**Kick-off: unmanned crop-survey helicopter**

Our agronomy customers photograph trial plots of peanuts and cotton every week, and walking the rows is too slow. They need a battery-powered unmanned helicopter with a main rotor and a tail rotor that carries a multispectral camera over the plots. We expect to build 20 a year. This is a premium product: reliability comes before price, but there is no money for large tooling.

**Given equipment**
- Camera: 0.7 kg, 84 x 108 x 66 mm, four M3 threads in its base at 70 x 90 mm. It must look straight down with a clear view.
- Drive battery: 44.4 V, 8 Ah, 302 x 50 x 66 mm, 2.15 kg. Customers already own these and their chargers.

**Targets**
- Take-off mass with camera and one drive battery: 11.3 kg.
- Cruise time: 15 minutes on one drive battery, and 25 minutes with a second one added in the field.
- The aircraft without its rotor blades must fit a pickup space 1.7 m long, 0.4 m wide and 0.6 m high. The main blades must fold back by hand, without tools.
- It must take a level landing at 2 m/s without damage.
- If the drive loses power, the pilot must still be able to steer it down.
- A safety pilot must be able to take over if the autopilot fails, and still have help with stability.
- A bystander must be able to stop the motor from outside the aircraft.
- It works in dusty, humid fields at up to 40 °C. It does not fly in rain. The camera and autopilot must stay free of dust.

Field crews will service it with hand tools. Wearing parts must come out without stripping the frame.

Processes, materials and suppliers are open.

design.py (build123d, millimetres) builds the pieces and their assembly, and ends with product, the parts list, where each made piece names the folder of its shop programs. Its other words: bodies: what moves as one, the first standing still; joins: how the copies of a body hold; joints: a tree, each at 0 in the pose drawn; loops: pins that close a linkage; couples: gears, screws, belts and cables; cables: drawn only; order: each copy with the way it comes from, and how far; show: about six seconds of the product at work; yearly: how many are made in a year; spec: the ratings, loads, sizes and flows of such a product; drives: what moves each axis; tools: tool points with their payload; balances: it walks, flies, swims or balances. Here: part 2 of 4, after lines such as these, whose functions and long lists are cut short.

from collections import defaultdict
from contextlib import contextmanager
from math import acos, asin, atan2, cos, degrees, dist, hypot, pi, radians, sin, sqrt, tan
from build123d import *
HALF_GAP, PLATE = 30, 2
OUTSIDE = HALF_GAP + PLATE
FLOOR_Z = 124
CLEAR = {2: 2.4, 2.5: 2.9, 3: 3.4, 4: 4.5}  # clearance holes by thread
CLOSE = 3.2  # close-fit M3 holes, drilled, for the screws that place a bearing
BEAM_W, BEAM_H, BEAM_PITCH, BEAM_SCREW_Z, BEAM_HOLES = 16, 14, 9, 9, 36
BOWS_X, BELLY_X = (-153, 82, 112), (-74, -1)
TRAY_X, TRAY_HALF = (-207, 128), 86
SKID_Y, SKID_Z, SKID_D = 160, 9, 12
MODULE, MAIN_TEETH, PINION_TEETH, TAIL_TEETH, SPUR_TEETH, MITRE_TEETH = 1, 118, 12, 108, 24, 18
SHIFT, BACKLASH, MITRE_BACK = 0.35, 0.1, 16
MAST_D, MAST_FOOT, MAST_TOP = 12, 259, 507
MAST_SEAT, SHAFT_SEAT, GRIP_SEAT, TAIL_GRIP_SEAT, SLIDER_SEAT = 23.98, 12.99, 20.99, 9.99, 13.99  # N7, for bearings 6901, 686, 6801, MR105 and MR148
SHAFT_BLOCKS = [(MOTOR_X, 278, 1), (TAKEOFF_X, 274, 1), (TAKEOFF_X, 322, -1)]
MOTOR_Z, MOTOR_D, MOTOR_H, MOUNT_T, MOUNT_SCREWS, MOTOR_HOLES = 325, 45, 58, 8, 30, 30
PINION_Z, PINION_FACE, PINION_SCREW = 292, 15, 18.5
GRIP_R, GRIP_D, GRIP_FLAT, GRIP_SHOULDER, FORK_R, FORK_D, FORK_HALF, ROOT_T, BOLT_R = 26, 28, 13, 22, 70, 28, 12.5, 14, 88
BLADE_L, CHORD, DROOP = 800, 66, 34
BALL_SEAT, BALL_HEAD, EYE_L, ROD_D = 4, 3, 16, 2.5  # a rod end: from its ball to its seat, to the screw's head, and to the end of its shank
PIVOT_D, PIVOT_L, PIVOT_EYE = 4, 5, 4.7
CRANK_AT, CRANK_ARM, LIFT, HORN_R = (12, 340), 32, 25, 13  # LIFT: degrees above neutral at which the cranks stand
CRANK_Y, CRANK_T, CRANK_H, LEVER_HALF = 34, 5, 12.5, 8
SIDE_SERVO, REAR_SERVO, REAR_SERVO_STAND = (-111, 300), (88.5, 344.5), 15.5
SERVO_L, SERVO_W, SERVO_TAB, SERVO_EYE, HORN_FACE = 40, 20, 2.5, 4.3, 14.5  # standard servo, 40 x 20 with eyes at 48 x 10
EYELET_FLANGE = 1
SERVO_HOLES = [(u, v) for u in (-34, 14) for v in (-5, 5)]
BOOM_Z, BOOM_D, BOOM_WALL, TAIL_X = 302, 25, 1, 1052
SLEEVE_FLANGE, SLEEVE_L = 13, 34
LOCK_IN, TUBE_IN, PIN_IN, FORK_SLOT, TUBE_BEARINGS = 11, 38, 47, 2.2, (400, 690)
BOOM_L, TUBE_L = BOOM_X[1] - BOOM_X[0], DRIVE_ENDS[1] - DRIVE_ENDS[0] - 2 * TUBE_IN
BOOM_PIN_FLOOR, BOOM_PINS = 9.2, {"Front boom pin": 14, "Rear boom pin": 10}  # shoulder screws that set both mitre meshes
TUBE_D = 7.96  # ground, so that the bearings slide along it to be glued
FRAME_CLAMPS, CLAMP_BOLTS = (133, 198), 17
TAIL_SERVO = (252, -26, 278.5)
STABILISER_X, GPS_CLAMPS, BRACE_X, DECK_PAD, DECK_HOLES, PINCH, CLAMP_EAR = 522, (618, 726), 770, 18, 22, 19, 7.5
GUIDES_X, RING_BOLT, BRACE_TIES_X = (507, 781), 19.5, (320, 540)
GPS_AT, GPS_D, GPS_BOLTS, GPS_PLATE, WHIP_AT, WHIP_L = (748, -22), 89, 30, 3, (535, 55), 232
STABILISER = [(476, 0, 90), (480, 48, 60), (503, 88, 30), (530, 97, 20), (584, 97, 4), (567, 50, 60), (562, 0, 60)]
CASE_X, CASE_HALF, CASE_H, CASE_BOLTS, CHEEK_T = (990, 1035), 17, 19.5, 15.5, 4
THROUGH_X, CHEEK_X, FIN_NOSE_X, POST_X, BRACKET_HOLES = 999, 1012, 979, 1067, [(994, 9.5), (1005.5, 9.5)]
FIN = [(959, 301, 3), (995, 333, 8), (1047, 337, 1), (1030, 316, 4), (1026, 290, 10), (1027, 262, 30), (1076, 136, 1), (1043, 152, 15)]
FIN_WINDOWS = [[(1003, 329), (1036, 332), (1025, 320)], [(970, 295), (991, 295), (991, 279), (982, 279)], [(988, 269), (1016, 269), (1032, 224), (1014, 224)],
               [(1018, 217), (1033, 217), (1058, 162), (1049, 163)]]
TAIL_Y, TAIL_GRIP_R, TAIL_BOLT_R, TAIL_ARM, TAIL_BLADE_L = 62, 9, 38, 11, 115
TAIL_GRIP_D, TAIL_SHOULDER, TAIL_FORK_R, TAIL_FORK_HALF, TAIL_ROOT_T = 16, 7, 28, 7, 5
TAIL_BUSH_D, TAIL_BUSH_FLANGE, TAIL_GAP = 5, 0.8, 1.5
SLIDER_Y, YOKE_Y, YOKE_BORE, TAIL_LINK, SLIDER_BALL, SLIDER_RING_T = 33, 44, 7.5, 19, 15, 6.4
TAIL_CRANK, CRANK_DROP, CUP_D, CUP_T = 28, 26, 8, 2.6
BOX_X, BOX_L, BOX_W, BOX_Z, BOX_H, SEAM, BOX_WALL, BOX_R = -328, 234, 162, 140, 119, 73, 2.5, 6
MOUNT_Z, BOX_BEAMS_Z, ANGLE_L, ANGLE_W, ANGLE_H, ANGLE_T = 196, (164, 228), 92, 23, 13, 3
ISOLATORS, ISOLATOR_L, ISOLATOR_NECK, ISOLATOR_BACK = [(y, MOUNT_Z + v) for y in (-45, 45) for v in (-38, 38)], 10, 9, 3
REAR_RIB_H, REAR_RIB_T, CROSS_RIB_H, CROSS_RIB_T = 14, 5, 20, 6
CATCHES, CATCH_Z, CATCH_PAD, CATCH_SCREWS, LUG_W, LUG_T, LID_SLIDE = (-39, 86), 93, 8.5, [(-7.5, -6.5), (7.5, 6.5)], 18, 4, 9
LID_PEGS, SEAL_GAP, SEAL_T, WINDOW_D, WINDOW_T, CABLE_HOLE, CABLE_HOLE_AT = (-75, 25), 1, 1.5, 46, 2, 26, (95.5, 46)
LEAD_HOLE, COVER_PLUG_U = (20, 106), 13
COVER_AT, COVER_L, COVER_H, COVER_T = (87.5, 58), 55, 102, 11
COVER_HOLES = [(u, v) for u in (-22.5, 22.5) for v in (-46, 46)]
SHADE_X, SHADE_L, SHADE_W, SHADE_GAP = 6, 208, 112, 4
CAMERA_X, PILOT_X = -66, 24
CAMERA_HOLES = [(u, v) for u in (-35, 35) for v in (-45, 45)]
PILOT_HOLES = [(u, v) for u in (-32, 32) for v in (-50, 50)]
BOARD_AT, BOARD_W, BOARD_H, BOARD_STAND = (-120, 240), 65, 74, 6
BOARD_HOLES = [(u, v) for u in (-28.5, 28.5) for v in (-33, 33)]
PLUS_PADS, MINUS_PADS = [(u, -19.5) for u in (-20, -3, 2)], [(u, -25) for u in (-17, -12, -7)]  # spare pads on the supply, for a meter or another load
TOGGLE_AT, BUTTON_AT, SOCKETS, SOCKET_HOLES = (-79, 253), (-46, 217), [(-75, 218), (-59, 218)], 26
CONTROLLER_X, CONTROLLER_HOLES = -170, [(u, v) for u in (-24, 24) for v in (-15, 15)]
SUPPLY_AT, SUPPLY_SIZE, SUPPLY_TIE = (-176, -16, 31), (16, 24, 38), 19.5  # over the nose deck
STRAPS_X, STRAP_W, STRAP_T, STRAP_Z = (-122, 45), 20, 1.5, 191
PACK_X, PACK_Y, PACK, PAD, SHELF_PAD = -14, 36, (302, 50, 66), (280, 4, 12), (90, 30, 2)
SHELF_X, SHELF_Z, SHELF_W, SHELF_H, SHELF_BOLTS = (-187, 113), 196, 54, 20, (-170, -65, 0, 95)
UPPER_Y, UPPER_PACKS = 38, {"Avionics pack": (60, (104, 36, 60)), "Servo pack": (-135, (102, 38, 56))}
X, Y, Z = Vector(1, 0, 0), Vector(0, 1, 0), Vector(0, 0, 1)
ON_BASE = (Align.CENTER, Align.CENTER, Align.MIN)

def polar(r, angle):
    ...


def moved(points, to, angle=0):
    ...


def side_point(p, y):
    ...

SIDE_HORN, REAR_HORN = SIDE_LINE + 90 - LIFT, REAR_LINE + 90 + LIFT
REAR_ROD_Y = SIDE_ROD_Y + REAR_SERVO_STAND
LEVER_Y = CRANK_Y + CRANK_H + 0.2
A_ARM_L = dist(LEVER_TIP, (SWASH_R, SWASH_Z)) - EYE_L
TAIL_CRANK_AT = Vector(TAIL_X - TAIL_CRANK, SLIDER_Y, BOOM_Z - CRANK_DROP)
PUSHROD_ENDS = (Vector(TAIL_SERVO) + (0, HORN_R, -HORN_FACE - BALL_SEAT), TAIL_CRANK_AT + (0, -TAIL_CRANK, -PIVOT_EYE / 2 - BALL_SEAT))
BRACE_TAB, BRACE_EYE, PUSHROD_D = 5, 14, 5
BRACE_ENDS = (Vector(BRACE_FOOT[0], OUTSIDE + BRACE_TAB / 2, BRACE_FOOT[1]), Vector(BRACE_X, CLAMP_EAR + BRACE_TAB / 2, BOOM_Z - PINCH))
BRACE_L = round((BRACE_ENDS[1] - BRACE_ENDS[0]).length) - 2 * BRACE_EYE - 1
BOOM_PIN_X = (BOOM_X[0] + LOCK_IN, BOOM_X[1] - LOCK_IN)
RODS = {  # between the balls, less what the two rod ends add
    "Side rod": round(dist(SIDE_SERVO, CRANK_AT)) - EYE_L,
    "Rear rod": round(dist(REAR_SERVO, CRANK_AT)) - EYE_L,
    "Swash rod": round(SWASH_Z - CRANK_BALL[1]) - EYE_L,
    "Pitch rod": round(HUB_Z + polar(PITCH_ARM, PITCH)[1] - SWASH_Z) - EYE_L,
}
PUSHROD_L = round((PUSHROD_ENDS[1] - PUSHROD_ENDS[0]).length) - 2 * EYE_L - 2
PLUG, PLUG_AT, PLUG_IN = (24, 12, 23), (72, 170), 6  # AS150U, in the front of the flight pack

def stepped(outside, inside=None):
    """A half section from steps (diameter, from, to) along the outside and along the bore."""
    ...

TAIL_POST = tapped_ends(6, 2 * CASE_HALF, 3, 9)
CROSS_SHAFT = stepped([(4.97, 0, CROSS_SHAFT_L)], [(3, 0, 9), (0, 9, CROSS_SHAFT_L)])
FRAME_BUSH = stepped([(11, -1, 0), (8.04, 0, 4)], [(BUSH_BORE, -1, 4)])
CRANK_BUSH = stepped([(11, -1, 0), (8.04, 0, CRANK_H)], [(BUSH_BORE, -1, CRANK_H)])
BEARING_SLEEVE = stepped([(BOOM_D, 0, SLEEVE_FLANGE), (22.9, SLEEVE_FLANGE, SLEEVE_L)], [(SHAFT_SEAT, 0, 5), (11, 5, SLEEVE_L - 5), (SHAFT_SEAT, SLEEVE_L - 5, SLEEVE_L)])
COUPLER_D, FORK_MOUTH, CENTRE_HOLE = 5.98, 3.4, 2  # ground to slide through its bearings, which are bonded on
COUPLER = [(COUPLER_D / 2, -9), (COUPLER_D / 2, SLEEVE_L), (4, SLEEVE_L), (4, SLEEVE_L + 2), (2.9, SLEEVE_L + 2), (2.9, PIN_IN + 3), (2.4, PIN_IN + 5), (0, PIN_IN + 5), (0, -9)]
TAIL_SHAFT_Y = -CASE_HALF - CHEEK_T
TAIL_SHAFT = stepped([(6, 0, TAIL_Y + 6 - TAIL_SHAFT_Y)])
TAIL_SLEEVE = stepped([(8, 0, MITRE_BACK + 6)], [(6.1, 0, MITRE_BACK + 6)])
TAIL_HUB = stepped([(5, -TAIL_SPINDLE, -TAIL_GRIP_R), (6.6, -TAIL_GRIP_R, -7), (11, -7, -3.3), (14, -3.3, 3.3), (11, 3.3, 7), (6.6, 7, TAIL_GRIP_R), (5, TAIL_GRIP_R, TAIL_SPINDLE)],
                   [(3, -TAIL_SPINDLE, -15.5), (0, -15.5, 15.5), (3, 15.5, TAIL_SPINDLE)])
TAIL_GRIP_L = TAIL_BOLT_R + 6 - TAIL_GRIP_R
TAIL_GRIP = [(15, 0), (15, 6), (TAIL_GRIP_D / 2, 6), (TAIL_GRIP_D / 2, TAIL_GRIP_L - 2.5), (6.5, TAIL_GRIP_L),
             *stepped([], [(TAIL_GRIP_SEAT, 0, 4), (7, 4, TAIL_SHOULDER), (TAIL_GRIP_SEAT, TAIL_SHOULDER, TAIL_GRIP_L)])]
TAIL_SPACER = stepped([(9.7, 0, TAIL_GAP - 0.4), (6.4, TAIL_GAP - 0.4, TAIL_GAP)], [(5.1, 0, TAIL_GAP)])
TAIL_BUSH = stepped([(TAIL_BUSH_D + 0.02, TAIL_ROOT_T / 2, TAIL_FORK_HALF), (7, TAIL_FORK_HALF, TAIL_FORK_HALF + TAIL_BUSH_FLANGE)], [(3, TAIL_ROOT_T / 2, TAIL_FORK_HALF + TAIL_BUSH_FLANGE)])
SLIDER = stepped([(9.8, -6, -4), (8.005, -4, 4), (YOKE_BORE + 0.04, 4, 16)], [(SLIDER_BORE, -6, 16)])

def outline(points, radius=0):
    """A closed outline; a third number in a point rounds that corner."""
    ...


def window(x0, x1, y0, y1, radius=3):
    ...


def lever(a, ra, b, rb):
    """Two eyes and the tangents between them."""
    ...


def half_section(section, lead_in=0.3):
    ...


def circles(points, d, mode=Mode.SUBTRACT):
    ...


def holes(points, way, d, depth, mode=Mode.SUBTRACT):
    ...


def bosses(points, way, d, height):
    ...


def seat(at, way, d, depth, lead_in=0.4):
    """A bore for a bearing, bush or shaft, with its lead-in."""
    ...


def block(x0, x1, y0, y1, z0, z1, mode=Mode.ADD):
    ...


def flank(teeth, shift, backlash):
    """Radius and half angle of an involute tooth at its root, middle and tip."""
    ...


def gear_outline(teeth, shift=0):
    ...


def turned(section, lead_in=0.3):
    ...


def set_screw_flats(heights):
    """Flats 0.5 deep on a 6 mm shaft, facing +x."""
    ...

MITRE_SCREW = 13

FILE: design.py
# ---- Controls
def bellcrank(hand):
    """Two short arms for the push-pull rods, and a long, lower one for the swashplate's link."""
    ends = [polar(s * HORN_R, hand * SIDE_HORN) for s in (-1, 1)]
    tip = polar(CRANK_ARM, hand * (180 - LIFT))
    with BuildPart() as crank:
        with BuildSketch() as plan:
            add([lever((0, 0), 7, p, 4) for p in ends + [tip]])
            fillet([v for v in plan.vertices() if 7.2 < hypot(v.X, v.Y) < 11], 3.5)
        extrude(amount=CRANK_T)
        with BuildSketch():
            add([lever((0, 0), 7, p, 4) for p in ends])
        extrude(amount=CRANK_H)
        seat((0, 0, CRANK_H), -Z, 8, CRANK_H)
        holes([(*p, CRANK_H) for p in ends], -Z, 2.5, 8)
        holes([tip], Z, 2.5, CRANK_T)
    return crank.part


def make_left_crank():
    return bellcrank(1)


def make_right_crank():
    return bellcrank(-1)


def make_crank_bush():
    return turned(CRANK_BUSH)


def make_frame_bush():
    return turned(FRAME_BUSH)


LEVER_PIN = 6


def make_cross_shaft():
    """The pin holes lie square to the inner lever and to the outer one."""
    with BuildPart() as shaft:
        revolve(half_section(CROSS_SHAFT), Axis.Z)
        for z, angle in ((LEVER_Y, LIFT + 90), (2 * LEVER_Y + LEVER_PIN, REAR_HORN + 90)):
            holes([(*polar(2.5, -angle), z)], polar(-1, -angle), 2, 5)
    return shaft.part


def make_inner_lever():
    with BuildPart() as arm:
        with BuildSketch():
            add(outline([(-5, -5, 4.9), (CRANK_ARM + 4.5, -5, 4.9), (CRANK_ARM + 4.5, 5, 4.9), (-5, 5, 4.9)]))
            with Locations((CRANK_ARM / 2, 0)):
                SlotOverall(18, 5.5, mode=Mode.SUBTRACT)
        extrude(amount=LEVER_HALF, both=True)
        seat((0, 0, LEVER_HALF), -Z, 5, 2 * LEVER_HALF)
        holes([(CRANK_ARM, 0, LEVER_HALF)], -Z, 3, 2 * LEVER_HALF)
        holes([(0, 5, 0)], -Y, 2, 10)
    return arm.part


def make_outer_lever():
    height = REAR_ROD_Y - BALL_SEAT - LEVER_Y
    ends = [(s * HORN_R, 0) for s in (-1, 1)]
    with BuildPart() as arm:
        with BuildSketch():
            add([lever((0, 0), 5.5, p, 4) for p in ends])
            circles(ends, 2.5)
        extrude(amount=CRANK_T)
        bosses([(0, 0, 0)], Z, 10, height)
        seat((0, 0, height), -Z, 5, height)
        holes([(0, 5, height - LEVER_PIN)], -Y, 2, 10)
    return arm.part


def make_a_arm():
    """Lifts the swashplate's rear point and keeps the outer ring from turning."""
    inner = LEVER_HALF + (PIVOT_L - PIVOT_EYE) / 2
    outer = inner + PIVOT_EYE
    half = [(A_ARM_L, 3), (9, outer, 10), (-4.5, outer, 1), (-4.5, inner, 0.5), (9, inner, 2.5)]
    with BuildPart() as arm:
        with BuildSketch():
            add(outline(half + [(p[0], -p[1], *p[2:]) for p in half[::-1]]))
            add(outline([(13, -7.5), (37, -2.8), (37, 2.8), (13, 7.5)], 2.5), mode=Mode.SUBTRACT)
        extrude(amount=3.5, both=True)
        holes([(0, outer, 0)], -Y, PIVOT_D, 2 * outer)
        holes([(A_ARM_L, 0, 0)], -X, 2.5, 9)
    return arm.part


def rod(length):
    with BuildPart() as piece:
        Cylinder(ROD_D / 2, length, align=ON_BASE)
    return piece.part


def make_side_rod():
    return rod(RODS["Side rod"])


def make_rear_rod():
    return rod(RODS["Rear rod"])


def make_swash_rod():
    return rod(RODS["Swash rod"])


def make_pitch_rod():
    return rod(RODS["Pitch rod"])


def make_nut_plate():
    with BuildPart() as plate:
        with BuildSketch():
            RectangleRounded(6, 16, 2)
            circles([(0, -5), (0, 5)], 2.5)
        extrude(amount=3)
    return plate.part


def make_servo_stand():
    with BuildPart() as stand:
        with BuildSketch():
            RectangleRounded(6.5, 18, 2)
            circles([(0, -5), (0, 5)], CLEAR[2.5])
        extrude(amount=REAR_SERVO_STAND)
    return stand.part


# ---- Boom
def tube(d, wall, length):
    with BuildPart() as piece:
        with BuildSketch():
            Circle(d / 2)
            Circle(d / 2 - wall, mode=Mode.SUBTRACT)
        extrude(amount=length)
    return piece.part


def make_boom():
    with BuildPart() as boom:
        add(tube(BOOM_D, BOOM_WALL, BOOM_L))
        holes([(BOOM_D / 2, 0, z) for z in (LOCK_IN, BOOM_L - LOCK_IN)], -X, PIVOT_D, 2)
    return boom.part


def make_torque_tube():
    with BuildPart() as shaft:
        add(tube(TUBE_D, (TUBE_D - 6) / 2, TUBE_L))
        holes([(4, 0, z) for z in (PIN_IN - TUBE_IN, TUBE_L - PIN_IN + TUBE_IN)], -X, 2, 8)
    return shaft.part


def make_bearing_sleeve():
    with BuildPart() as sleeve:
        revolve(half_section(BEARING_SLEEVE), Axis.Z)
        holes([(BOOM_PIN_FLOOR, 0, SLEEVE_FLANGE + LOCK_IN)], X, PIVOT_D, 3)
        holes([(BOOM_PIN_FLOOR, 0, SLEEVE_FLANGE + LOCK_IN)], -X, 3, 5)
    return sleeve.part


def make_coupler():
    """Carries a mitre gear, with the bearings between it and the collar; its coned, bell-mouthed fork finds the torque tube's cross pin."""
    with BuildPart() as shaft:
        revolve(half_section(COUPLER), Axis.Z)
        with Locations((0, 0, COUPLER[0][1])):
            Cone(CENTRE_HOLE / 2, 0, CENTRE_HOLE / 2, align=ON_BASE, mode=Mode.SUBTRACT)
        set_screw_flats([MITRE_SCREW - MITRE_BACK])
        block(-4, 4, -FORK_SLOT / 2, FORK_SLOT / 2, PIN_IN - 2.5, PIN_IN + 5, Mode.SUBTRACT)
        extrude(Plane.YZ * outline([(-FORK_MOUTH / 2, PIN_IN + 5), (0, PIN_IN + 5 - FORK_MOUTH / 2), (FORK_MOUTH / 2, PIN_IN + 5)]), amount=4, both=True, mode=Mode.SUBTRACT)
    return shaft.part


def make_frame_clamp():
    """Half of a clamp between the side plates; z runs along the boom."""
    with BuildPart() as clamp:
        with BuildSketch():
            add(window(0.5, HALF_GAP, -CLAMP_BOLTS - 5, CLAMP_BOLTS + 5, 1))
            Circle(BOOM_D / 2, mode=Mode.SUBTRACT)
            add(window(16, HALF_GAP - 3, -11, 11), mode=Mode.SUBTRACT)
        extrude(amount=8, both=True)
        holes([(0, s * CLAMP_BOLTS, 0) for s in (-1, 1)], X, CLEAR[3], HALF_GAP)
    return clamp.part


def make_deck_clamp():
    """A slit ring with a pad for a plate on top; z runs along the boom, y up."""
    with BuildPart() as clamp:
        with BuildSketch():
            Circle(BOOM_D / 2 + 3.5)
            add([window(-15.5, 15.5, 0, DECK_PAD, 1.5), window(-CLAMP_EAR, CLAMP_EAR, -PINCH - 5, 0, 2)])
            Circle(BOOM_D / 2, mode=Mode.SUBTRACT)
            add(window(-0.75, 0.75, -PINCH - 5, 0, 0), mode=Mode.SUBTRACT)
        extrude(amount=6, both=True)
        holes([(-CLAMP_EAR, -PINCH, 0)], X, CLEAR[3], 2 * CLAMP_EAR)
        holes([(s * DECK_HOLES / 2, DECK_PAD, 0) for s in (-1, 1)], -Y, 2.3, 8.3)
    return clamp.part


def make_servo_clamp():
    """A slit ring with a foot for one tab of the tail servo; z runs along the boom, y up."""
    across, foot = TAIL_SERVO[1], TAIL_SERVO[2] - BOOM_Z
    with BuildPart() as clamp:
        with BuildSketch():
            Circle(BOOM_D / 2 + 3.5)
            add(outline([(across - 10, foot, 1), (-6, foot, 2), (0, -12), (-15.5, 0), (-17, foot + 4), (across - 10, foot + 4, 1)]))
            add(window(0, 23, -4.5, 4.5, 1.5))
            Circle(BOOM_D / 2, mode=Mode.SUBTRACT)
            add(window(0, 23, -0.75, 0.75, 0), mode=Mode.SUBTRACT)
        extrude(amount=3.5, both=True)
        holes([(across + v, foot, 0) for v in (-5, 5)], Y, CLEAR[2.5], 4)
        holes([(RING_BOLT, -4.5, 0)], Y, CLEAR[2.5], 9)
    return clamp.part


def rod_guide(x):
    """A slit ring with an eye that keeps the pushrod from buckling; z runs along the boom, y up."""
    front, rear = PUSHROD_ENDS
    rod_at = front + (rear - front) * (x - front.X) / (rear.X - front.X)
    eye = (rod_at.Y, rod_at.Z - BOOM_Z)
    with BuildPart() as guide:
        with BuildSketch():
            Circle(BOOM_D / 2 + 2.5)
            add([lever((0, 0), 4, eye, 2), window(-23, 0, -4.5, 4.5, 1.5)])
            circles([eye], PUSHROD_D + 6, Mode.ADD)
            circles([eye], PUSHROD_D + 1.8)
            Circle(BOOM_D / 2, mode=Mode.SUBTRACT)
            add(window(-23, 0, -0.75, 0.75, 0), mode=Mode.SUBTRACT)
        extrude(amount=3, both=True)
        holes([(-RING_BOLT, -4.5, 0)], Y, CLEAR[2.5], 9)
    return guide.part


def make_front_guide():
    return rod_guide(GUIDES_X[0])


def make_rear_guide():
    return rod_guide(GUIDES_X[1])


def make_brace():
    return tube(7, 1, BRACE_L)


def make_brace_end():
    """A socket along x, and an eye whose faces lie parallel to the side plates."""
    run = BRACE_ENDS[1] - BRACE_ENDS[0]
    splay = degrees(atan2(-run.Y, hypot(run.X, run.Z)))
    with BuildPart() as end:
        bosses([(BRACE_EYE - 3, 0, 0)], X, 10, 25)
        with BuildSketch(Plane.XY.rotated((0, -splay, 0))) as eye:
            add(lever((0, 0), 4.5, (BRACE_EYE - 3, 0), 4))
            circles([(0, 0)], CLEAR[3])
        extrude(amount=BRACE_TAB / 2, both=True)
        holes([(BRACE_EYE, 0, 0)], X, 7.2, 22)
    return end.part


def make_pushrod():
    with BuildPart() as piece:
        add(tube(PUSHROD_D, 1.5, PUSHROD_L))
        holes([(0, 0, 0)], Z, 2.5, 9)
        holes([(0, 0, PUSHROD_L)], -Z, 2.5, 9)
    return piece.part


def make_stabiliser():
    with BuildPart() as plate:
        with BuildSketch():
            add(outline([(x - STABILISER_X, s * y, r) for s, half in ((1, STABILISER), (-1, STABILISER[-2:0:-1])) for x, y, r in half]))
            circles([(0, s * DECK_HOLES / 2) for s in (-1, 1)], CLEAR[3])
            circles([(WHIP_AT[0] - STABILISER_X, WHIP_AT[1])], 6.5)  # SMA bulkhead socket
        extrude(amount=PLATE)
    return plate.part


def make_gps_plate():
    with BuildPart() as plate:
        with BuildSketch():
            add(outline([(x - GPS_AT[0], y - GPS_AT[1], r) for x, y, r in [(594, -22, 4), (690, -22, 20), (735, -59, 12), (785, -59, 25), (785, 20, 25), (594, 20, 4)]]))
            circles([(x - GPS_AT[0], s * DECK_HOLES / 2 - GPS_AT[1]) for x in GPS_CLAMPS for s in (-1, 1)], CLEAR[3])
            circles([polar(GPS_BOLTS, 90 * k) for k in range(4)], 3)
            circles([(4, 0)], 14)  # TNC plug
        extrude(amount=GPS_PLATE)
    return plate.part


# ---- Tail
def make_tail_case():
    """Clamps the end of the boom; z runs along it from the front face, y up."""
    length, front = CASE_X[1] - CASE_X[0], CASE_X[0]
    with BuildPart() as case:
        with BuildSketch():
            RectangleRounded(2 * CASE_HALF, 2 * CASE_H, 1)
        extrude(amount=length)
        seat((0, 0, length), -Z, BOOM_D, length)
        block(-0.75, 0.75, -CASE_H, 0, 0, length, Mode.SUBTRACT)
        holes([(-CASE_HALF, s * CASE_BOLTS, THROUGH_X - front) for s in (-1, 1)], X, CLEAR[3], 2 * CASE_HALF)
        for side in (-1, 1):
            holes([(side * CASE_HALF, s * CASE_BOLTS, CHEEK_X - front) for s in (-1, 1)], -side * X, 3, 8.5)
        holes([(0, CASE_H, BOOM_PIN_X[1] - front)], -Y, PIVOT_D, 8)
        holes([(y, -CASE_H, x - front) for x, y in BRACKET_HOLES], Y, 3, 8)
    return case.part


def make_tail_cheek():
    half = [(FIN_NOSE_X - 6, 4, 3), (THROUGH_X - 5, CASE_H, 5), (1028, CASE_H, 10), (1038, 13, 10), (TAIL_X + 6, 13, 12), (POST_X + 4.5, 3, 3)]
    with BuildPart() as cheek:
        with BuildSketch():
            add(outline([(x - TAIL_X, s * y, r) for s in (1, -1) for x, y, r in half[::s]]))
            circles([(x - TAIL_X, s * CASE_BOLTS) for x in (THROUGH_X, CHEEK_X) for s in (-1, 1)] + [(POST_X - TAIL_X, 0)], CLOSE)
            circles([(FIN_NOSE_X - TAIL_X, 0)], 3)
            add(window(-22, -12, -8, 8, 3.5), mode=Mode.SUBTRACT)
        extrude(amount=CHEEK_T)
        seat((0, 0, CHEEK_T), -Z, SHAFT_SEAT, CHEEK_T)
    return cheek.part


def make_tail_post():
    return turned(TAIL_POST)


def make_fin():
    local = lambda points: [(p[0] - THROUGH_X, p[1] - BOOM_Z, *p[2:]) for p in points]
    with BuildPart() as fin:
        with BuildSketch():
            add(outline(local(FIN)))
            add([outline(local(w), 2) for w in FIN_WINDOWS], mode=Mode.SUBTRACT)
            circles([(0, -CASE_BOLTS), (0, CASE_BOLTS), (FIN_NOSE_X - THROUGH_X, 0), *local([(1062, 151)])], CLEAR[3])
            circles([(CHEEK_X - THROUGH_X, s * CASE_BOLTS) for s in (-1, 1)], 8)
        extrude(amount=PLATE)
    return fin.part


def make_tail_shaft():
    with BuildPart() as shaft:
        revolve(half_section(TAIL_SHAFT), Axis.Z)
        set_screw_flats([-MITRE_SCREW - TAIL_SHAFT_Y, TAIL_Y - TAIL_SHAFT_Y])
    return shaft.part


def make_tail_sleeve():
    return turned(TAIL_SLEEVE)


def make_tail_hub():
    with BuildPart() as hub:
        revolve(half_section(TAIL_HUB), Axis.Z)
        holes([(0, 8, 0)], -Y, 6, 16)
        holes([(7, 0, 0)], -X, 3, 5)
    return hub.part


def make_tail_grip():
    """z runs along the blade, y along its bolt."""
    fork, bolt = TAIL_FORK_R - TAIL_GRIP_R, TAIL_BOLT_R - TAIL_GRIP_R
    with BuildPart() as grip:
        revolve(half_section(TAIL_GRIP, 0.2), Axis.Z)
        extrude(lever((0, 0), TAIL_GRIP_D / 2 + 0.2, (TAIL_ARM, 0), 3.2), amount=TAIL_GRIP_L, mode=Mode.INTERSECT)
        block(-TAIL_GRIP_D, TAIL_GRIP_D, -TAIL_ROOT_T / 2, TAIL_ROOT_T / 2, fork, TAIL_GRIP_L, Mode.SUBTRACT)
        for side in (-1, 1):
            block(-TAIL_GRIP_D, TAIL_GRIP_D, side * TAIL_FORK_HALF, side * TAIL_GRIP_D, fork + 4, TAIL_GRIP_L, Mode.SUBTRACT)
        holes([(0, -TAIL_FORK_HALF, bolt)], Y, TAIL_BUSH_D, 2 * TAIL_FORK_HALF)
        holes([(TAIL_ARM, 0, 0)], Z, 2.5, 6)
    return grip.part


def make_tail_spacer():
    return turned(TAIL_SPACER, 0)


def make_tail_bush():
    return turned(TAIL_BUSH, 0.2)


def make_slider():
    return turned(SLIDER)


def make_yoke():
    """z runs along the tail shaft, from the links' pivots."""
    with BuildPart() as yoke:
        with BuildSketch() as plan:
            Circle(6)
            RectangleRounded(2 * TAIL_ARM + 7, 5, 0.5)
            fillet([v for v in plan.vertices() if 5 < hypot(v.X, v.Y) < 7 and abs(v.Y) > 1], 2.2)
        extrude(amount=4, both=True)
        bosses([(0, 0, 0)], Z, 9.8, YOKE_Y - SLIDER_Y - 4)
        seat((0, 0, YOKE_Y - SLIDER_Y - 4), -Z, YOKE_BORE, YOKE_Y - SLIDER_Y, 0.3)
        holes([(s * TAIL_ARM, 2.5, 0) for s in (-1, 1)], -Y, 3, 5)
    return yoke.part


def make_slider_ring():
    """Lies between the flanges of its two bearings."""
    lug = SLIDER_BALL - BALL_SEAT
    with BuildPart() as ring:
        with BuildSketch():
            add([lever((0, 0), 9.5, (lug - 1, s * 2.5), 1) for s in (-1, 1)] + [window(0, lug, -2.5, 2.5, 0)])
        extrude(amount=SLIDER_RING_T / 2, both=True)
        seat((0, 0, SLIDER_RING_T / 2), -Z, SLIDER_SEAT, SLIDER_RING_T, 0.2)
        holes([(lug, 0, 0)], -X, 2.5, 5)
    return ring.part

def make_tail_crank():
    """The boss on its output arm lifts a ball cup to the slider ring."""
    top = CRANK_DROP - SLIDER_BALL + CUP_T / 2
    with BuildPart() as crank:
        with BuildSketch() as plan:
            add([lever((0, 0), 4.5, (0, -TAIL_CRANK), 3.5), lever((0, 0), 4.5, (TAIL_CRANK, 0), 5.5)])
            fillet(plan.vertices().sort_by_distance((4.5, -4.5, 0))[0], 3.5)
            circles([(0, 0)], PIVOT_D)
            circles([(0, -TAIL_CRANK)], 2.5)
        extrude(amount=PIVOT_EYE / 2, both=True)
        bosses([(TAIL_CRANK, 0, 0)], Z, 11, top)
        seat((TAIL_CRANK, 0, top), -Z, CUP_D, top + PIVOT_EYE / 2, 0.2)
    return crank.part


def make_crank_bracket():
    local = lambda points: [(p[0] - TAIL_CRANK_AT.X, p[1] - TAIL_CRANK_AT.Y, *p[2:]) for p in points]
    with BuildPart() as bracket:
        with BuildSketch():
            add(outline(local([(988, 3.5, 2), (1011, 3.5, 2), (1012, 18, 4), (1032, 29, 4), (1026, 41.5, 4), (988, 18, 4)])))
            circles(local(BRACKET_HOLES), CLEAR[3])
            circles([(0, 0)], 3)
        extrude(amount=4)
    return bracket.part


# ---- Nose box: x and y from its middle, z from its underside
def box_shell():
    with BuildPart() as shell:
        with BuildSketch():
            RectangleRounded(BOX_L, BOX_W, BOX_R)
        extrude(amount=BOX_H)
        fillet(shell.edges().group_by(Axis.Z)[0] + shell.edges().group_by(Axis.Z)[-1], 2)
        with BuildSketch(Plane.XY.offset(BOX_WALL + 0.5)):
            RectangleRounded(BOX_L - 2 * BOX_WALL, BOX_W - 2 * BOX_WALL, BOX_R - BOX_WALL)
        extrude(amount=BOX_H - 2 * BOX_WALL - 0.5, mode=Mode.SUBTRACT)
        wall = -BOX_W / 2
        posts = [(x, wall, z) for x, z in moved(COVER_HOLES, COVER_AT)]
        bosses([(x, y + 1, z) for x, y, z in posts], Y, 8, 10)
        holes(posts, Y, 2.3, 11)
    return shell.part


def lid_share(gap):
    """The lid is the top, with the front and the left wall down to the seam; the wall behind the plug cover stays with the tub."""
    with BuildPart() as share:
        block(-BOX_L, COVER_AT[0] - COVER_L / 2 - SEAL_GAP + gap, -BOX_W, BOX_W / 2 - BOX_R - 1 + gap, SEAM - gap, BOX_H)
        block(-BOX_L, BOX_L, -BOX_W, BOX_W, BOX_H - BOX_WALL - gap, BOX_H)
    return share.part


PEG_TOP, LUG_Y = SEAM + 6.5, BOX_W / 2 - CATCH_PAD - 0.2


def make_box_tub():
    floor, inside, rim = BOX_WALL + 0.5, BOX_WALL + 0.3, SEAM - SEAL_GAP
    pad, stop = BOX_W / 2 - CATCH_PAD, LUG_Y - LUG_T - LID_SLIDE
    mounts = [(BOX_L / 2, y, z - BOX_Z) for y, z in ISOLATORS]
    upper = max(z for _, _, z in mounts)
    with BuildPart() as tub:
        add(box_shell())
        add(lid_share(SEAL_GAP), mode=Mode.SUBTRACT)
        block(-BOX_L / 2 + 12, COVER_AT[0], -BOX_W / 2 + 1, -BOX_W / 2 + inside + 2, rim - 4, rim)  # lips behind the seam, with slots for the lid's pegs
        block(-BOX_L / 2 + 12, COVER_AT[0], -BOX_W / 2 + inside, -BOX_W / 2 + inside + 2, rim - 4, PEG_TOP + 5)
        block(-BOX_L / 2 + 1, -BOX_L / 2 + inside + 2, -BOX_W / 2 + 12, BOX_W / 2 - 12, rim - 4, rim)
        block(-BOX_L / 2 + inside, -BOX_L / 2 + inside + 2, -BOX_W / 2 + 12, BOX_W / 2 - 12, rim - 4, SEAM + 4)
        for x in LID_PEGS:
            block(x - 6.4, x + 6.4, -BOX_W / 2, -BOX_W / 2 + 6, PEG_TOP - 3.6, PEG_TOP, Mode.SUBTRACT)
        for y in {y for y, _ in ISOLATORS}:  # ribs along the floor and up the rear wall
            block(-BOX_L / 2 + 1, BOX_L / 2 - 1, y - 1.5, y + 1.5, 1, floor + 6)
            block(BOX_L / 2 - REAR_RIB_H, BOX_L / 2 - 1, y - REAR_RIB_T / 2, y + REAR_RIB_T / 2, 1, BOX_H - 15)
        block(BOX_L / 2 - CROSS_RIB_H, BOX_L / 2 - 2, 2 - BOX_W / 2, BOX_W / 2 - 2, upper - CROSS_RIB_T / 2, upper + CROSS_RIB_T / 2)  # takes the upper isolators' pull to the side walls
        bosses(mounts, -X, 12, 11)
        holes(mounts, -X, 4, 9)
        feet = moved(CAMERA_HOLES, (CAMERA_X, 0)) + moved(PILOT_HOLES, (PILOT_X, 0))
        bosses([(*p, 1) for p in feet], Z, 10, floor + 6)
        holes(feet, Z, CLEAR[3], floor + 7)
        bosses([(CAMERA_X, 0, 1)], Z, WINDOW_D + 4, floor + 1)  # the camera looks down through a window
        holes([(CAMERA_X, 0)], Z, WINDOW_D + 0.4, WINDOW_T)
        holes([(CAMERA_X, 0)], Z, WINDOW_D - 6, floor + 2)
        for x in CATCHES:
            block(x - 12, x + 12, pad, BOX_W / 2 - 1, CATCH_Z - 11, CATCH_Z + 11)
            block(x - 12, x + 12, stop - 2.5, pad, CATCH_Z - 11, CATCH_Z - 3)  # a pocket that guides the lid's lug onto the stud
            block(x - LUG_W / 2 - 0.25, x + LUG_W / 2 + 0.25, stop, pad, CATCH_Z - 8.2, CATCH_Z, Mode.SUBTRACT)
            holes([(x, BOX_W / 2, CATCH_Z)], -Y, 11, CATCH_PAD)
            holes([(x + u, BOX_W / 2, CATCH_Z - v) for u, v in CATCH_SCREWS], -Y, 2.3, CATCH_PAD)
        holes([side_point(CABLE_HOLE_AT, -BOX_W / 2)], Y, CABLE_HOLE, BOX_WALL)
        holes([side_point(LEAD_HOLE, BOX_W / 2)], -Y, 3.2, BOX_WALL)
    return tub.part


def make_box_lid():
    """Two pegs hook its left wall into the tub, and the catches' cross pins turn behind two keyholes. It slides to the left, and lifts off."""
    wall = BOX_WALL - BOX_W / 2
    with BuildPart() as lid:
        add(box_shell())
        add(lid_share(0), mode=Mode.INTERSECT)
        for x in CATCHES:
            block(x - LUG_W / 2, x + LUG_W / 2, LUG_Y - LUG_T, LUG_Y, CATCH_Z - 8, BOX_H - 1)
            holes([(x, LUG_Y, CATCH_Z)], -Y, 5.4, LUG_T)
            block(x - 5.5, x + 5.5, LUG_Y - LUG_T, LUG_Y, CATCH_Z - 1.5, CATCH_Z + 1.5, Mode.SUBTRACT)
        for x in LID_PEGS:
            peg = [(wall - 1, PEG_TOP - 3), (wall + 4.5, PEG_TOP - 3), (wall + 4.5, PEG_TOP - 1.2), (wall + 2.5, PEG_TOP), (wall - 1, PEG_TOP)]
            extrude(Plane.YZ.offset(x) * outline(peg), amount=6, both=True)
        for y in (-35, 35):
            block(SHADE_X - SHADE_L / 2 + 12, SHADE_X + SHADE_L / 2 - 12, y - 4, y + 4, BOX_H - 1, BOX_H + SHADE_GAP)
    return lid.part


def make_box_seal():
    """A foam strip on the tub's rim, which the lid squeezes by a third."""
    with BuildPart() as seal:
        with BuildSketch():
            RectangleRounded(BOX_L, BOX_W, BOX_R)
            RectangleRounded(BOX_L - 2 * BOX_WALL, BOX_W - 2 * BOX_WALL, BOX_R - BOX_WALL, mode=Mode.SUBTRACT)
        extrude(amount=BOX_H)
        add(lid_share(SEAL_GAP), mode=Mode.INTERSECT)
        add(lid_share(SEAL_GAP - SEAL_T), mode=Mode.SUBTRACT)
    return seal.part


def make_shade():
    with BuildPart() as plate:
        with BuildSketch():
            RectangleRounded(SHADE_L, SHADE_W, 3)
        extrude(amount=PLATE)
    return plate.part


def make_catch():
    """The flange and barrel of a quarter-turn catch; z = 0 lies on the box's wall."""
    with BuildPart() as body:
        with BuildSketch():
            RectangleRounded(22, 20, 2)
            circles(CATCH_SCREWS, CLEAR[3])
        extrude(amount=PLATE)
        bosses([(0, 0, 0)], -Z, 10.6, CATCH_PAD - 0.5)
        holes([(0, 0, PLATE)], -Z, 5.1, CATCH_PAD + PLATE)
    return body.part


def make_catch_stud():
    behind = LUG_Y - LUG_T - BOX_W / 2
    with BuildPart() as stud:
        revolve(half_section(stepped([(5, behind - 3.2, PLATE), (9, PLATE, PLATE + 3)])), Axis.Z)
        extrude(Plane.YZ * window(-7, 7, PLATE + 2.7, PLATE + 9, 2), amount=1, both=True)
        bosses([(0, -5, behind - 1)], Y, 2, 10)
    return stud.part


def make_plug_cover():
    """Covers the cables' way out of the box, and is open to the rear."""
    with BuildPart() as cover:
        with BuildSketch():
            RectangleRounded(COVER_L, COVER_H, 3)
        extrude(amount=COVER_T)
        block(-COVER_L / 2 + 2, COVER_L / 2, -40, 40, 0, COVER_T - 2, Mode.SUBTRACT)
        block(-17, 17, -COVER_H / 2 + 2, COVER_H / 2 - 2, 0, COVER_T - 2, Mode.SUBTRACT)
        holes(COVER_HOLES, Z, CLEAR[3], COVER_T)
        holes([(COVER_PLUG_U, COVER_H / 2, 4.5)], -Y, 5, 2)
    return cover.part


def make_side_board():
    with BuildPart() as board:
        with BuildSketch():
            Rectangle(BOARD_W, BOARD_H)
            circles(BOARD_HOLES, 3.2)
            circles(MINUS_PADS, 1.5)
        extrude(amount=1.6)
    return board.part


# ---- Standard parts
HEADS = {"ISO4762": {2: (3.8, 2), 2.5: (4.5, 2.5), 3: (5.5, 3), 4: (7, 4), 5: (8.5, 5), 6: (10, 6)}, "ISO7380": {2.5: (4.7, 1.4), 3: (5.7, 1.65)}, "TAPPING": {2.9: (5.5, 2.4)}}
NUTS = {2.5: (5, 2, 2), 3: (5.5, 2.4, 4), 4: (7, 3.2, 5), 5: (8, 4.7, 6.2)}  # across flats, height of the hexagon, height in all


def hex_socket(top, across, depth):
    with BuildSketch(Plane.XY.offset(top)) as sketch:
        RegularPolygon(across / 2, 6, major_radius=False)
    extrude(sketch.sketch, amount=-depth, mode=Mode.SUBTRACT)


def screw(standard, d, length):
    head, high = HEADS[standard][d]
    crown = [(head / 2, 0.9 * high), (0.45 * head, high)] if standard == "ISO4762" else [(head / 2, 0.15 * high), (0.42 * head, 0.6 * high), (0.22 * head, high)]
    with BuildPart() as piece:
        revolve(half_section([(0, -length), (0.38 * d, -length), (d / 2, 0.12 * d - length), (d / 2, 0), (head / 2, 0), *crown, (0, high)], 0), Axis.Z)
        hex_socket(high, 0.8 * d if standard == "ISO4762" else 0.62 * d, 0.55 * high)
    return piece.part


BOLTS = {"Blade bolt": (5, 0.8, 35, 26), "Tail blade bolt": (3, 0.5, 22, 14), "Head bolt": (4, 0.7, 25, 16), "Drive bolt": (4, 0.7, 35, 25)}  # thread, pitch, length, plain shank


def shanked_bolt(name):
    """Its ground shank reaches through every shear plane."""
    d, _, length, plain = BOLTS[name]
    with BuildPart() as bolt:
        add(screw("ISO4762", d, length))
        add(ring(d - 0.03, d + 1, plain, -plain), mode=Mode.SUBTRACT)
    return bolt.part


def set_screw(d, length):
    with BuildPart() as piece:
        revolve(half_section([(0, -length), (0.38 * d, -length), (d / 2, 0.12 * d - length), (d / 2, 0), (0, 0)], 0), Axis.Z)
        hex_socket(0, d / 2, 1.5)
    return piece.part


def nut(d):
    across, high, top = NUTS[d]
    with BuildPart() as piece:
        with BuildSketch():
            RegularPolygon(across / 2, 6, major_radius=False)
        extrude(amount=high)
        bosses([(0, 0)], Z, 0.92 * across, top)
        holes([(0, 0)], Z, d, top)
    return piece.part


def ring(bore, d, height, start=0):
    return turned(stepped([(d, start, start + height)], [(bore, start, start + height)]), 0)


def pin(d, length, start=0):
    return turned(stepped([(d, start, start + length)]), 0.2)


def shoulder_screw(length):
    with BuildPart() as piece:
        revolve(half_section(stepped([(3, -length - 4, -length), (PIVOT_D - 0.03, -length, 0), (6.5, 0, 2.5)]), 0), Axis.Z)
        hex_socket(2.5, 2, 1.5)
    return piece.part


BEARINGS = {  # bore, outside, width
    "Mast bearing": ("BEARING 6901", 12, 24, 6),
    "Shaft bearing": ("BEARING 686", 6, 13, 5),
    "Grip bearing": ("ball bearing 6801-ZZ 12x21x5", 12, 21, 5),
    "Swash bearing": ("ball bearing 6706-ZZ 30x37x4", 30, 37, 4),
    "Freewheel bearing": ("ball bearing 6704-ZZ 20x27x4", 20, 27, 4),
    "Slider bearing": ("flanged ball bearing MF148-ZZ 8x14x4", 8, 14, 4),
    "Tube bearing": ("ball bearing MR148-ZZ 8x14x4", 8, 14, 4),
    "Tail bearing": ("flanged ball bearing F686-ZZ 6x13x5", 6, 13, 5),
    "Tail grip bearing": ("ball bearing MR105-ZZ 5x10x4", 5, 10, 4),
}
FLANGES = {"Tail bearing": (15, 1), "Slider bearing": (15.6, 0.8)}
THRUSTS = {"Grip thrust": ("thrust ball bearing F12-21M 12x21x5", 12, 21, 5), "Tail thrust": ("thrust ball bearing F5-10M 5x10x4", 5, 10, 4)}


def bearing_ring(name, outer):
    _, bore, d, width = BEARINGS[name]
    split = bore + 0.32 * (d - bore)
    if not outer:
        return ring(bore, split, width)
    flange, thick = FLANGES.get(name, (d, 0))
    steps = [(flange, 0, thick), (d, thick, width)] if thick else [(d, 0, width)]
    return turned(stepped(steps, [(split + 0.1, 0, width)]), 0)


def thrust_race(name, outer):
    """The race with the larger bore faces the hub, and turns with the grip."""
    _, bore, d, width = THRUSTS[name]
    return ring(bore + 0.2, d - 0.03, width / 2) if outer else ring(bore, d - 0.2, width / 2, width / 2)


def make_swash_ball():
    with BuildPart() as ball:
        Sphere(9)
        Box(20, 20, 10, mode=Mode.INTERSECT)
        holes([(0, 0, -5)], Z, MAST_D + 0.05, 10)
    return ball.part


def make_swash_race():
    with BuildPart() as race:
        Cylinder(11, 7)
        Sphere(9.03, mode=Mode.SUBTRACT)
    return race.part


def make_link_ball():
    with BuildPart() as ball:
        Sphere(3)
        bosses([(0, 0, -BALL_SEAT)], Z, 3.5, BALL_SEAT + BALL_HEAD)
        holes([(0, 0, -BALL_SEAT)], Z, 2.6, BALL_SEAT + BALL_HEAD)
    return ball.part


def make_rod_end():
    """The ball's screw lies along x, the shank along z."""
    with BuildPart() as eye:
        revolve(half_section([(0, 3.5), (1.3, 3.5), (2.5, 7), (2.5, EYE_L), (ROD_D / 2, EYE_L), (ROD_D / 2, 6), (0, 6)], 0), Axis.Z)
        extrude(Plane.YZ * lever((0, 0), 4.5, (0, 5), 2), amount=1.3, both=True)
        holes([(0, 0, 6)], Z, ROD_D, 5)
        Sphere(3.03, rotation=(0, 90, 0), mode=Mode.SUBTRACT)
    return eye.part


def make_tail_link():
    with BuildPart() as link:
        extrude(Plane.YZ * lever((0, 0), 4.5, (0, TAIL_LINK), 3), amount=1.3, both=True)
        bosses([(-PIVOT_EYE / 2, 0, TAIL_LINK)], X, 7, PIVOT_EYE)
        holes([(-PIVOT_EYE / 2, 0, TAIL_LINK)], X, PIVOT_D, PIVOT_EYE)
        Sphere(3.03, rotation=(0, 90, 0), mode=Mode.SUBTRACT)
    return link.part


def make_ball_cup():
    with BuildPart() as cup:
        Cylinder(CUP_D / 2 + 0.02, CUP_T)
        Sphere(3.03, mode=Mode.SUBTRACT)
    return cup.part


def make_pinion():
    with BuildPart() as gear:
        extrude(gear_outline(PINION_TEETH, SHIFT), amount=PINION_FACE)
        bosses([(0, 0, PINION_FACE)], Z, 14, 7)
        holes([(0, 0, 0)], Z, 6, PINION_FACE + 7)
        holes([(7, 0, PINION_SCREW)], -X, 4, 5)
    return gear.part


def make_mitre_gear():
    """The cones meet at the origin; a tooth points along +x."""
    cone = MODULE * MITRE_TEETH / sqrt(2)
    toe, side = 0.68, flank(MITRE_TEETH * sqrt(2), 0, 0.16)
    along, out = (X + Z).normalized(), (X - Z).normalized()
    on_back_cone = lambda r, a: along * cone + out * (polar(r, a)[0] - cone) + Y * polar(r, a)[1]
    heel = [on_back_cone(r, -a) for r, a in [(side[0][0] - 0.3, side[0][1])] + side[1:]]
    heel += [Vector(p.X, -p.Y, p.Z) for p in heel[::-1]]
    root, under = on_back_cone(side[0][0], 0), on_back_cone(side[0][0] - 1, 0)
    with BuildPart() as tooth:
        loft([Face(Wire.make_polygon([p * f for p in heel])) for f in (toe, 0.99)], ruled=True)
    with BuildPart() as gear:
        revolve(half_section([(3, 6), (root.X * toe - 0.4, 6), (root.X * toe, root.Z * toe), (root.X, root.Z), (7, under.Z), (7, MITRE_BACK - 0.5), (4, MITRE_BACK - 0.5), (4, MITRE_BACK), (3, MITRE_BACK)], 0), Axis.Z)
        with PolarLocations(0, MITRE_TEETH):
            add(tooth.part)
        holes([(7, 0, MITRE_SCREW)], -X, 3, 5)
    return gear.part


# ---- Bought units
def make_motor_stator():
    with BuildPart() as stator:
        revolve(half_section([(3.05, 0), (20, 0), (MOTOR_D / 2, 4), (MOTOR_D / 2, 9), (18.5, 9), (18.5, 48), (3.05, 48)], 0), Axis.Z)
        holes([(0, s * MOTOR_HOLES / 2, 0) for s in (-1, 1)], Z, 4, 6)
    return stator.part


def make_motor_rotor():
    """The magnet bell with its fan ring, and the shaft with a flat for the pinion."""
    r, tip = MOTOR_D / 2, SHAFT_BLOCKS[0][1] - 2 - MOTOR_Z
    with BuildPart() as rotor:
        revolve(half_section([(0, tip), (3, tip), (3, 48.1), (19, 48.1), (19, 9.5), (r, 9.5), (r, MOTOR_H - 8), (r - 5, MOTOR_H - 8), (r - 5, MOTOR_H - 3),
                              (r, MOTOR_H - 3), (r - 1, MOTOR_H - 1), (6, MOTOR_H), (0, MOTOR_H)], 0), Axis.Z)
        with Locations((0, 0, MOTOR_H - 5.5)), PolarLocations(r - 3, 10):
            Box(5, 2, 5)
        holes([(*polar(12, 60 * k), MOTOR_H) for k in range(6)], -Z, 6, 3)
        set_screw_flats([PINION_Z + PINION_SCREW - MOTOR_Z])
    return rotor.part


def make_servo_case():
    """The output stands on the z axis; z = 0 is the underside of the tabs."""
    with BuildPart() as case:
        with BuildSketch(Plane.XY.offset(-26.5)):
            add(window(10 - SERVO_L, 10, -SERVO_W / 2, SERVO_W / 2, 1.5))
        extrude(amount=35.5)
        with BuildSketch():
            add(window(-37, 17, -9, 9, 1.5))
            circles(SERVO_HOLES, SERVO_EYE)
        extrude(amount=SERVO_TAB)
        holes([(0, 0, 9)], -Z, 6, 9)
        holes([(0, 0, 6)], -Z, 10, 2)
    return case.part


def make_servo_eyelet():
    return turned(stepped([(SERVO_EYE - 0.05, 0.2 - SERVO_TAB, 0), (6.5, 0, EYELET_FLANGE)], [(2.6, 0.2 - SERVO_TAB, EYELET_FLANGE)]), 0)


def make_servo_output():
    with BuildPart() as shaft:
        revolve(half_section(stepped([(5.9, 0.05, 4.05), (9.9, 4.05, 5.95), (5.9, 5.95, 12.5)], [(0, 0.05, 7), (3, 7, 12.5)]), 0), Axis.Z)
    return shaft.part


def make_servo_horn():
    ends = [(s * HORN_R, 0) for s in (-1, 1)]
    with BuildPart() as horn:
        with BuildSketch(Plane.XY.offset(HORN_FACE - 5)):
            add([lever((0, 0), 7, p, 3.5) for p in ends])
            circles(ends, 2.5)
            circles([(0, 0)], CLEAR[3])
        extrude(amount=5)
        holes([(0, 0, HORN_FACE - 5)], Z, 5.9, 3)  # 25-tooth spline
    return horn.part


def aerofoil(z, lead, chord, thick, sag, fullness=0.6):
    """A section at z whose nose lies at x = -lead."""
    shape = [(1, 0.03), (0.75, 0.32 + 0.5 * (0.6 - fullness)), (0.5, 0.45 + 0.1 * (0.6 - fullness)), (0.28, 0.5), (0.1, 0.39), (0.025, 0.22)]
    points = [Vector(u * chord - lead, v * thick - sag, z) for u, v in shape + [(0, 0)] + [(u, -v) for u, v in shape[::-1]]]
    return Face(Wire([Edge.make_spline(points, parameters=list(range(len(points)))), Edge.make_line(points[-1], points[0])]))


def make_main_blade():
    rows = [(14, 12, 25, 13, 0.3), (40, 14, 36, 12, 0.4), (85, 16, CHORD, 10), *[(z, 16, CHORD, 9) for z in (200, 350, 500, 650, BLADE_L - 35)],
            (BLADE_L - 12, 12, CHORD - 4, 7), (BLADE_L, 0, CHORD - 16, 3)]
    sag = lambda z: DROOP * (max(z - 40, 0) / (BLADE_L - 40)) ** 1.3
    with BuildPart() as blade:
        loft([aerofoil(z, lead, chord, thick, sag(z), *more) for z, lead, chord, thick, *more in rows], ruled=True)
        extrude(Plane.XZ * outline([(-13, -13, 12.9), (13, -13, 12.9), (13.5, 22, 4), (-13, 22, 4)]), amount=ROOT_T / 2, both=True)
        holes([(0, -ROOT_T / 2, 0)], Y, 5.1, ROOT_T)
    return blade.part


def make_tail_blade():
    rows = [(6, 6, 13, 4.5, 0.3), (16, 7, 30, 4.5), (TAIL_BLADE_L - 14, 7, 30, 3.6), (TAIL_BLADE_L - 4, 4, 27, 3), (TAIL_BLADE_L, -4, 19, 1.5)]
    with BuildPart() as blade:
        loft([aerofoil(z, lead, chord, thick, 0, *more) for z, lead, chord, thick, *more in rows], ruled=True)
        bosses([(0, -2.5, 0)], Y, 15, 5)
        extrude(Plane.XZ * window(-6.5, 7.2, 0, 9, 1), amount=2.5, both=True)
        holes([(0, -2.5, 0)], Y, 3.1, 5)
    return blade.part


def case(size, radius=2, tapped=(), d=3, depth=7):
    """The housing of an electronic unit or pack, standing on z = 0, with tapped holes in its underside."""
    with BuildPart() as unit:
        Box(*size, align=ON_BASE)
        fillet(unit.edges().filter_by(Axis.Z) if tapped else unit.edges(), radius)
        if tapped:
            holes(tapped, Z, d, depth)
    return unit.part


def make_speed_controller():
    with BuildPart() as unit:
        add(case((62, 52, 25), 2, CONTROLLER_HOLES, 3, 6))
        with Locations((0, 12, 25)), GridLocations(0, 5, 1, 5):
            Box(62, 2.5, 8, mode=Mode.SUBTRACT)
    return unit.part


def make_regulator():
    """Its fins stand out through the left plate."""
    with BuildPart() as unit:
        add(case((18, 54, 16), 1))
        with Locations((0, 0, -1.5)), GridLocations(0, 5.6, 1, 9):
            Box(10, 2.4, 3)
    return unit.part


def make_plug_pair():
    """Two T plugs on the short stiff leads of the servo supply."""
    with BuildPart() as plugs:
        for x, z in ((-34, 13), (-27, 34)):
            block(x, x + 9, -7, 7, z - 4, z + 4)
            block(x - 7, x, -4, -3, z - 2, z + 2)
            bosses([(x + 9, 0, z)], X, 5, -x - 17)
        block(-9, -8, -3, 3, 10, 36)
    return plugs.part


def make_supply_tie():
    """Round the servo supply and the post beside it."""
    (length, width, _), post = SUPPLY_SIZE, 3
    with BuildPart() as tie:
        with BuildSketch():
            for grow, mode in ((1, Mode.ADD), (0, Mode.SUBTRACT)):
                add(window(-length / 2 - 1 - grow, length / 2 + grow, -width / 2 - grow, width / 2 + post + grow, 0.1 + grow), mode=mode)
            add(window(-2, 2, width / 2 + post + 0.5, width / 2 + post + 4, 0.5))
        extrude(amount=1.25, both=True)
    return tie.part


def make_service_socket():
    """Its flange lies on the outside of the plate, at z = 0."""
    with BuildPart() as socket:
        block(-3, 3, -21, 21, 0, 8)
        block(-1.5, 1.5, -16, 16, -5, 0)
        block(-2, 2, -19.5, 19.5, 3, 8, Mode.SUBTRACT)
    return socket.part


def make_cover_plug():
    """An elbow plug on top of the plug cover."""
    with BuildPart() as plug:
        bosses([(-4, 0, 3)], X, 6, 12)
        bosses([(0, 0, 3)], -Z, 4.8, 7)
    return plug.part


def make_charge_socket():
    with BuildPart() as socket:
        block(-4, 4, -SOCKET_HOLES / 2 - 3, SOCKET_HOLES / 2 + 3, 0, 5)
        block(-4, 4, -7, 7, -3, 12)
        holes([(0, s * SOCKET_HOLES / 2, 0) for s in (-1, 1)], Z, 2, 5)
        for y in (-3.5, 3.5):
            block(-2, 2, y - 0.6, y + 0.6, -3, 3, Mode.SUBTRACT)
    return socket.part


def make_toggle():
    """Its shoulder lies against the inside of the plate, at z = 0."""
    with BuildPart() as switch:
        revolve(half_section(stepped([(6, 0, 7), (2.8, 7, 13), (3.6, 13, 17)]), 0), Axis.Z)
        block(-6.5, 6.5, -4, 4, -10, 0)
        with Locations((0, 0, -12)), GridLocations(4.7, 0, 3, 1):
            Box(0.8, 2, 4)
    return switch.part


def make_stop_button():
    """Its bezel lies against the outside of the plate, at z = 0."""
    return turned(stepped([(4, -18, -14), (6, -14, 0), (11, 0, 2), (7.5, 2, 4.5)]))


def make_power_module():
    with BuildPart() as unit:
        with BuildSketch():
            RectangleRounded(98, 84, 6)
            circles([((x - sum(BELLY_X) / 2), s * BEAM_HOLES / 2) for x in BELLY_X for s in (-1, 1)], CLEAR[3])
        extrude(amount=20)
    return unit.part


def make_camera():
    with BuildPart() as camera:
        add(case((84, 108, 66), 5, CAMERA_HOLES))
        bosses([(0, 0, 0)], -Z, 36, 6)
        holes([(0, 0, -6)], Z, 28, 2)
    return camera.part


def make_isolator():
    """A cushion on each side of the angle, bonded to a steel sleeve; bolt and washer keep the box even if the rubber fails."""
    back = -ANGLE_T - ISOLATOR_BACK
    return turned(stepped([(14, back, -ANGLE_T), (ISOLATOR_NECK, -ANGLE_T, 0), (14, 0, ISOLATOR_L)], [(CLOSE, back, ISOLATOR_L)]), 0)


def make_flight_pack():
    with BuildPart() as pack:
        add(case(PACK, 5))
        with Locations((-PACK[0] / 2, PLUG_AT[0] - PACK_Y - PACK[1] / 2, PLUG_AT[1] - FLOOR_Z)):
            Box(2 * PLUG_IN, PLUG[1] - 0.04, PLUG[2] - 0.04, mode=Mode.SUBTRACT)
    return pack.part


def make_pack_plug():
    with BuildPart() as plug:
        Box(*PLUG)
        chamfer(plug.edges().filter_by(Axis.X), 1.5)
    return plug.part


def make_skid_cap():
    return turned(stepped([(SKID_D - 1.92, -8, 0), (SKID_D, 0, 2.5)]), 0.6)


def make_brace_tie():
    """Round a brace and the leads beside it, which lie along +x."""
    with BuildPart() as tie:
        with BuildSketch():
            for grow, mode in ((1, Mode.ADD), (0, Mode.SUBTRACT)):
                add(lever((0, 0), 3.5 + grow, (5.8, 0), 3.4 + grow), mode=mode)
            add(window(-7.5, -4, -2, 2, 0.5))
        extrude(amount=1.25, both=True)
    return tie.part


def grommet(d, wall):
    """z = 0 lies in the middle of the wall."""
    half = wall / 2
    return turned(stepped([(d + 2, -half - 1, -half), (d, -half, half), (d + 2, half, half + 1)], [(d - 3.5, -half - 1, half + 1)]), 0)


def make_gps_antenna():
    r = GPS_D / 2
    with BuildPart() as antenna:
        revolve(Plane.XZ * outline([(0, 3), (26, 3), (26, 0), (r, 0, 1), (r, 16, 7), (r - 16, 20, 30), (0, 21)]), Axis.Z)
        bosses([(4, 0, 3)], -Z, 12, 31)
        bolts = [polar(GPS_BOLTS, 90 * k) for k in range(4)]
        holes(bolts, Z, CLEAR[3], 8)
        holes([(*p, 8) for p in bolts], Z, 6.2, 14)
        holes([(GPS_CLAMPS[1] - GPS_AT[0], s * DECK_HOLES / 2 - GPS_AT[1]) for s in (-1, 1)], Z, 7, 3)
    return antenna.part


def make_whip():
    with BuildPart() as antenna:
        revolve(half_section([(0, -WHIP_L), (2, -WHIP_L), (4.5, -170), (5, -30), (6, -26), (6, 0), (3, 0), (3, 12), (0, 12)], 0), Axis.Z)
    return antenna.part


def panel_nut(height):
    with BuildPart() as piece:
        with BuildSketch():
            RegularPolygon(4, 6, major_radius=False)
            Circle(3, mode=Mode.SUBTRACT)
        extrude(amount=height)
    return piece.part


def make_cable_tie():
    """Round the boom and the magnetometer beside it; z runs along the boom, y up."""
    with BuildPart() as tie:
        with BuildSketch():
            for grow, mode in ((1.2, Mode.ADD), (0, Mode.SUBTRACT)):
                Circle(BOOM_D / 2 + grow, mode=mode)
                add(window(0, BOOM_D / 2 + 12 + grow, -BOOM_D / 2 - grow, BOOM_D / 2 + grow, 2 + grow), mode=mode)
            add(window(14, 20, BOOM_D / 2 + 0.5, BOOM_D / 2 + 6, 0.5))
        extrude(amount=2.3, both=True)
    return tie.part


def strap(inside, radius, buckle):
    """A closed band of webbing round the outline inside."""
    with BuildPart() as band:
        with BuildSketch():
            add(outline(inside, radius))
            offset(amount=STRAP_T)
            add(outline(inside, radius), mode=Mode.SUBTRACT)
        extrude(amount=STRAP_W / 2, both=True)
        with Locations(buckle):
            Box(4, 9, STRAP_W + 5)
    return band.part


def make_pack_strap():
    outer, top = PACK_Y + PACK[1], FLOOR_Z + PACK[2]
    return strap([(HALF_GAP, FLOOR_Z - PLATE, 0.2), (outer, FLOOR_Z - PLATE, 0.2), (outer, top, 5), (HALF_GAP, top, 0.5)], 0, Pos(outer + 2.1, top - 18))


def make_slack_strap():
    """The left straps hang empty, with their buckles against the plate."""
    top, under = FLOOR_Z + PACK[2], FLOOR_Z - PLATE
    hanging = [(-HALF_GAP, under, 0.2), (-HALF_GAP, top, 0.5), (-39, top, 5), (-46, 160, 20), (-TRAY_HALF - 3, FLOOR_Z + 6, 10), (-TRAY_HALF, 88, 3), (-TRAY_HALF + 8, 88, 3), (-70, under, 8)]
    return strap(hanging, 0, Location((-45.5, 173, 0), -13))


def upper_strap(name):
    _, (_, width, height) = UPPER_PACKS[name]
    top = SHELF_Z + PLATE + SHELF_PAD[2] + height
    return strap([(UPPER_Y, SHELF_Z, 0.5), (OUTSIDE + SHELF_W, SHELF_Z, 0.2), (OUTSIDE + SHELF_W, SHELF_Z + 4, 0), (UPPER_Y + width + 0.1, top - 20, 0), (UPPER_Y + width, top, 5), (UPPER_Y, top, 5)], 0,
                 Pos(UPPER_Y + width + 2.2, top - 12))


# ---- Where each copy stands, what it moves with, and the order of assembly
# Screws, studs and set screws that end in metal, and the plain nuts, go in with thread locker. Inserts are set hot.
# Silicone on a foam backing closes the box's two cable holes once the wiring is tested. A filtered tube through it vents the barometer.
PLACES, BODIES = defaultdict(list), defaultdict(list, frame=[])
JOINS, JOINTS, LOOPS, ORDER = [], [], [], []
BENCH = [ORDER]


def at(origin, z=Z, x=None):
    """A place from its origin and z axis; x is made square to z."""
    z = Vector(z).normalized()
    return Plane(origin, z_dir=z, x_dir=None if x is None else Vector(x) - z * z.dot(Vector(x))).location


def point(place, *local):
    return (place * Pos(*local)).position


def axis(place, *local):
    return point(place, *(local or (0, 0, 1))) - place.position


def side_way(angle):
    return side_point(polar(1, angle), 0)


def copy_of(piece, place, body="frame"):
    PLACES[piece].append(place)
    BODIES[body].append(name := f"{piece}-{len(PLACES[piece])}")
    return name


def step(copies, way, travel):
    """way is the side that the copies come from, or a list of moves from their place outward."""
    BENCH[-1].append({"put": copies, **({} if way is None else {"path": way} if isinstance(way, list) else {"from": way, "travel": travel})})


def fit(piece, place, way=None, travel=40, body="frame", onto=None, by="press"):
    step([name := copy_of(piece, place, body)], way, travel)
    if onto:
        JOINS.append([name, onto, by])
    return name


def drive_in(piece, places, body="frame", travel=None):
    """Screws, nuts and washers that all go on along their own axis."""
    length = float(piece.rpartition("x")[2]) if "x" in piece.split()[-1] else 16
    step(names := [copy_of(piece, p, body) for p in places], axis(places[0]), travel or length + 3)
    return names


def through_plate(piece, points, side, y=OUTSIDE):
    return drive_in(piece, [at(side_point(p, side * y), side * Y, X) for p in points])


@contextmanager
def aside(name, way, travel):
    BENCH.append([])
    yield
    steps = BENCH.pop()
    BENCH[-1].append({"group": name, "steps": steps})
    step(["@" + name], way, travel)


def bearing(kind, place, way, inner, outer, housing=None, travel=12):
    rings = [copy_of(f"{kind} inner ring", place, inner), copy_of(f"{kind} outer ring", place, outer)]
    step(rings, way, travel)
    if housing:
        JOINS.append([rings[1], housing, "press"])
    return rings


def hinge(name, on, moves, origin, way, **more):
    JOINTS.append({"name": name, "type": "hinge", "on": on, "moves": moves, "at": origin, "axis": way, **more})
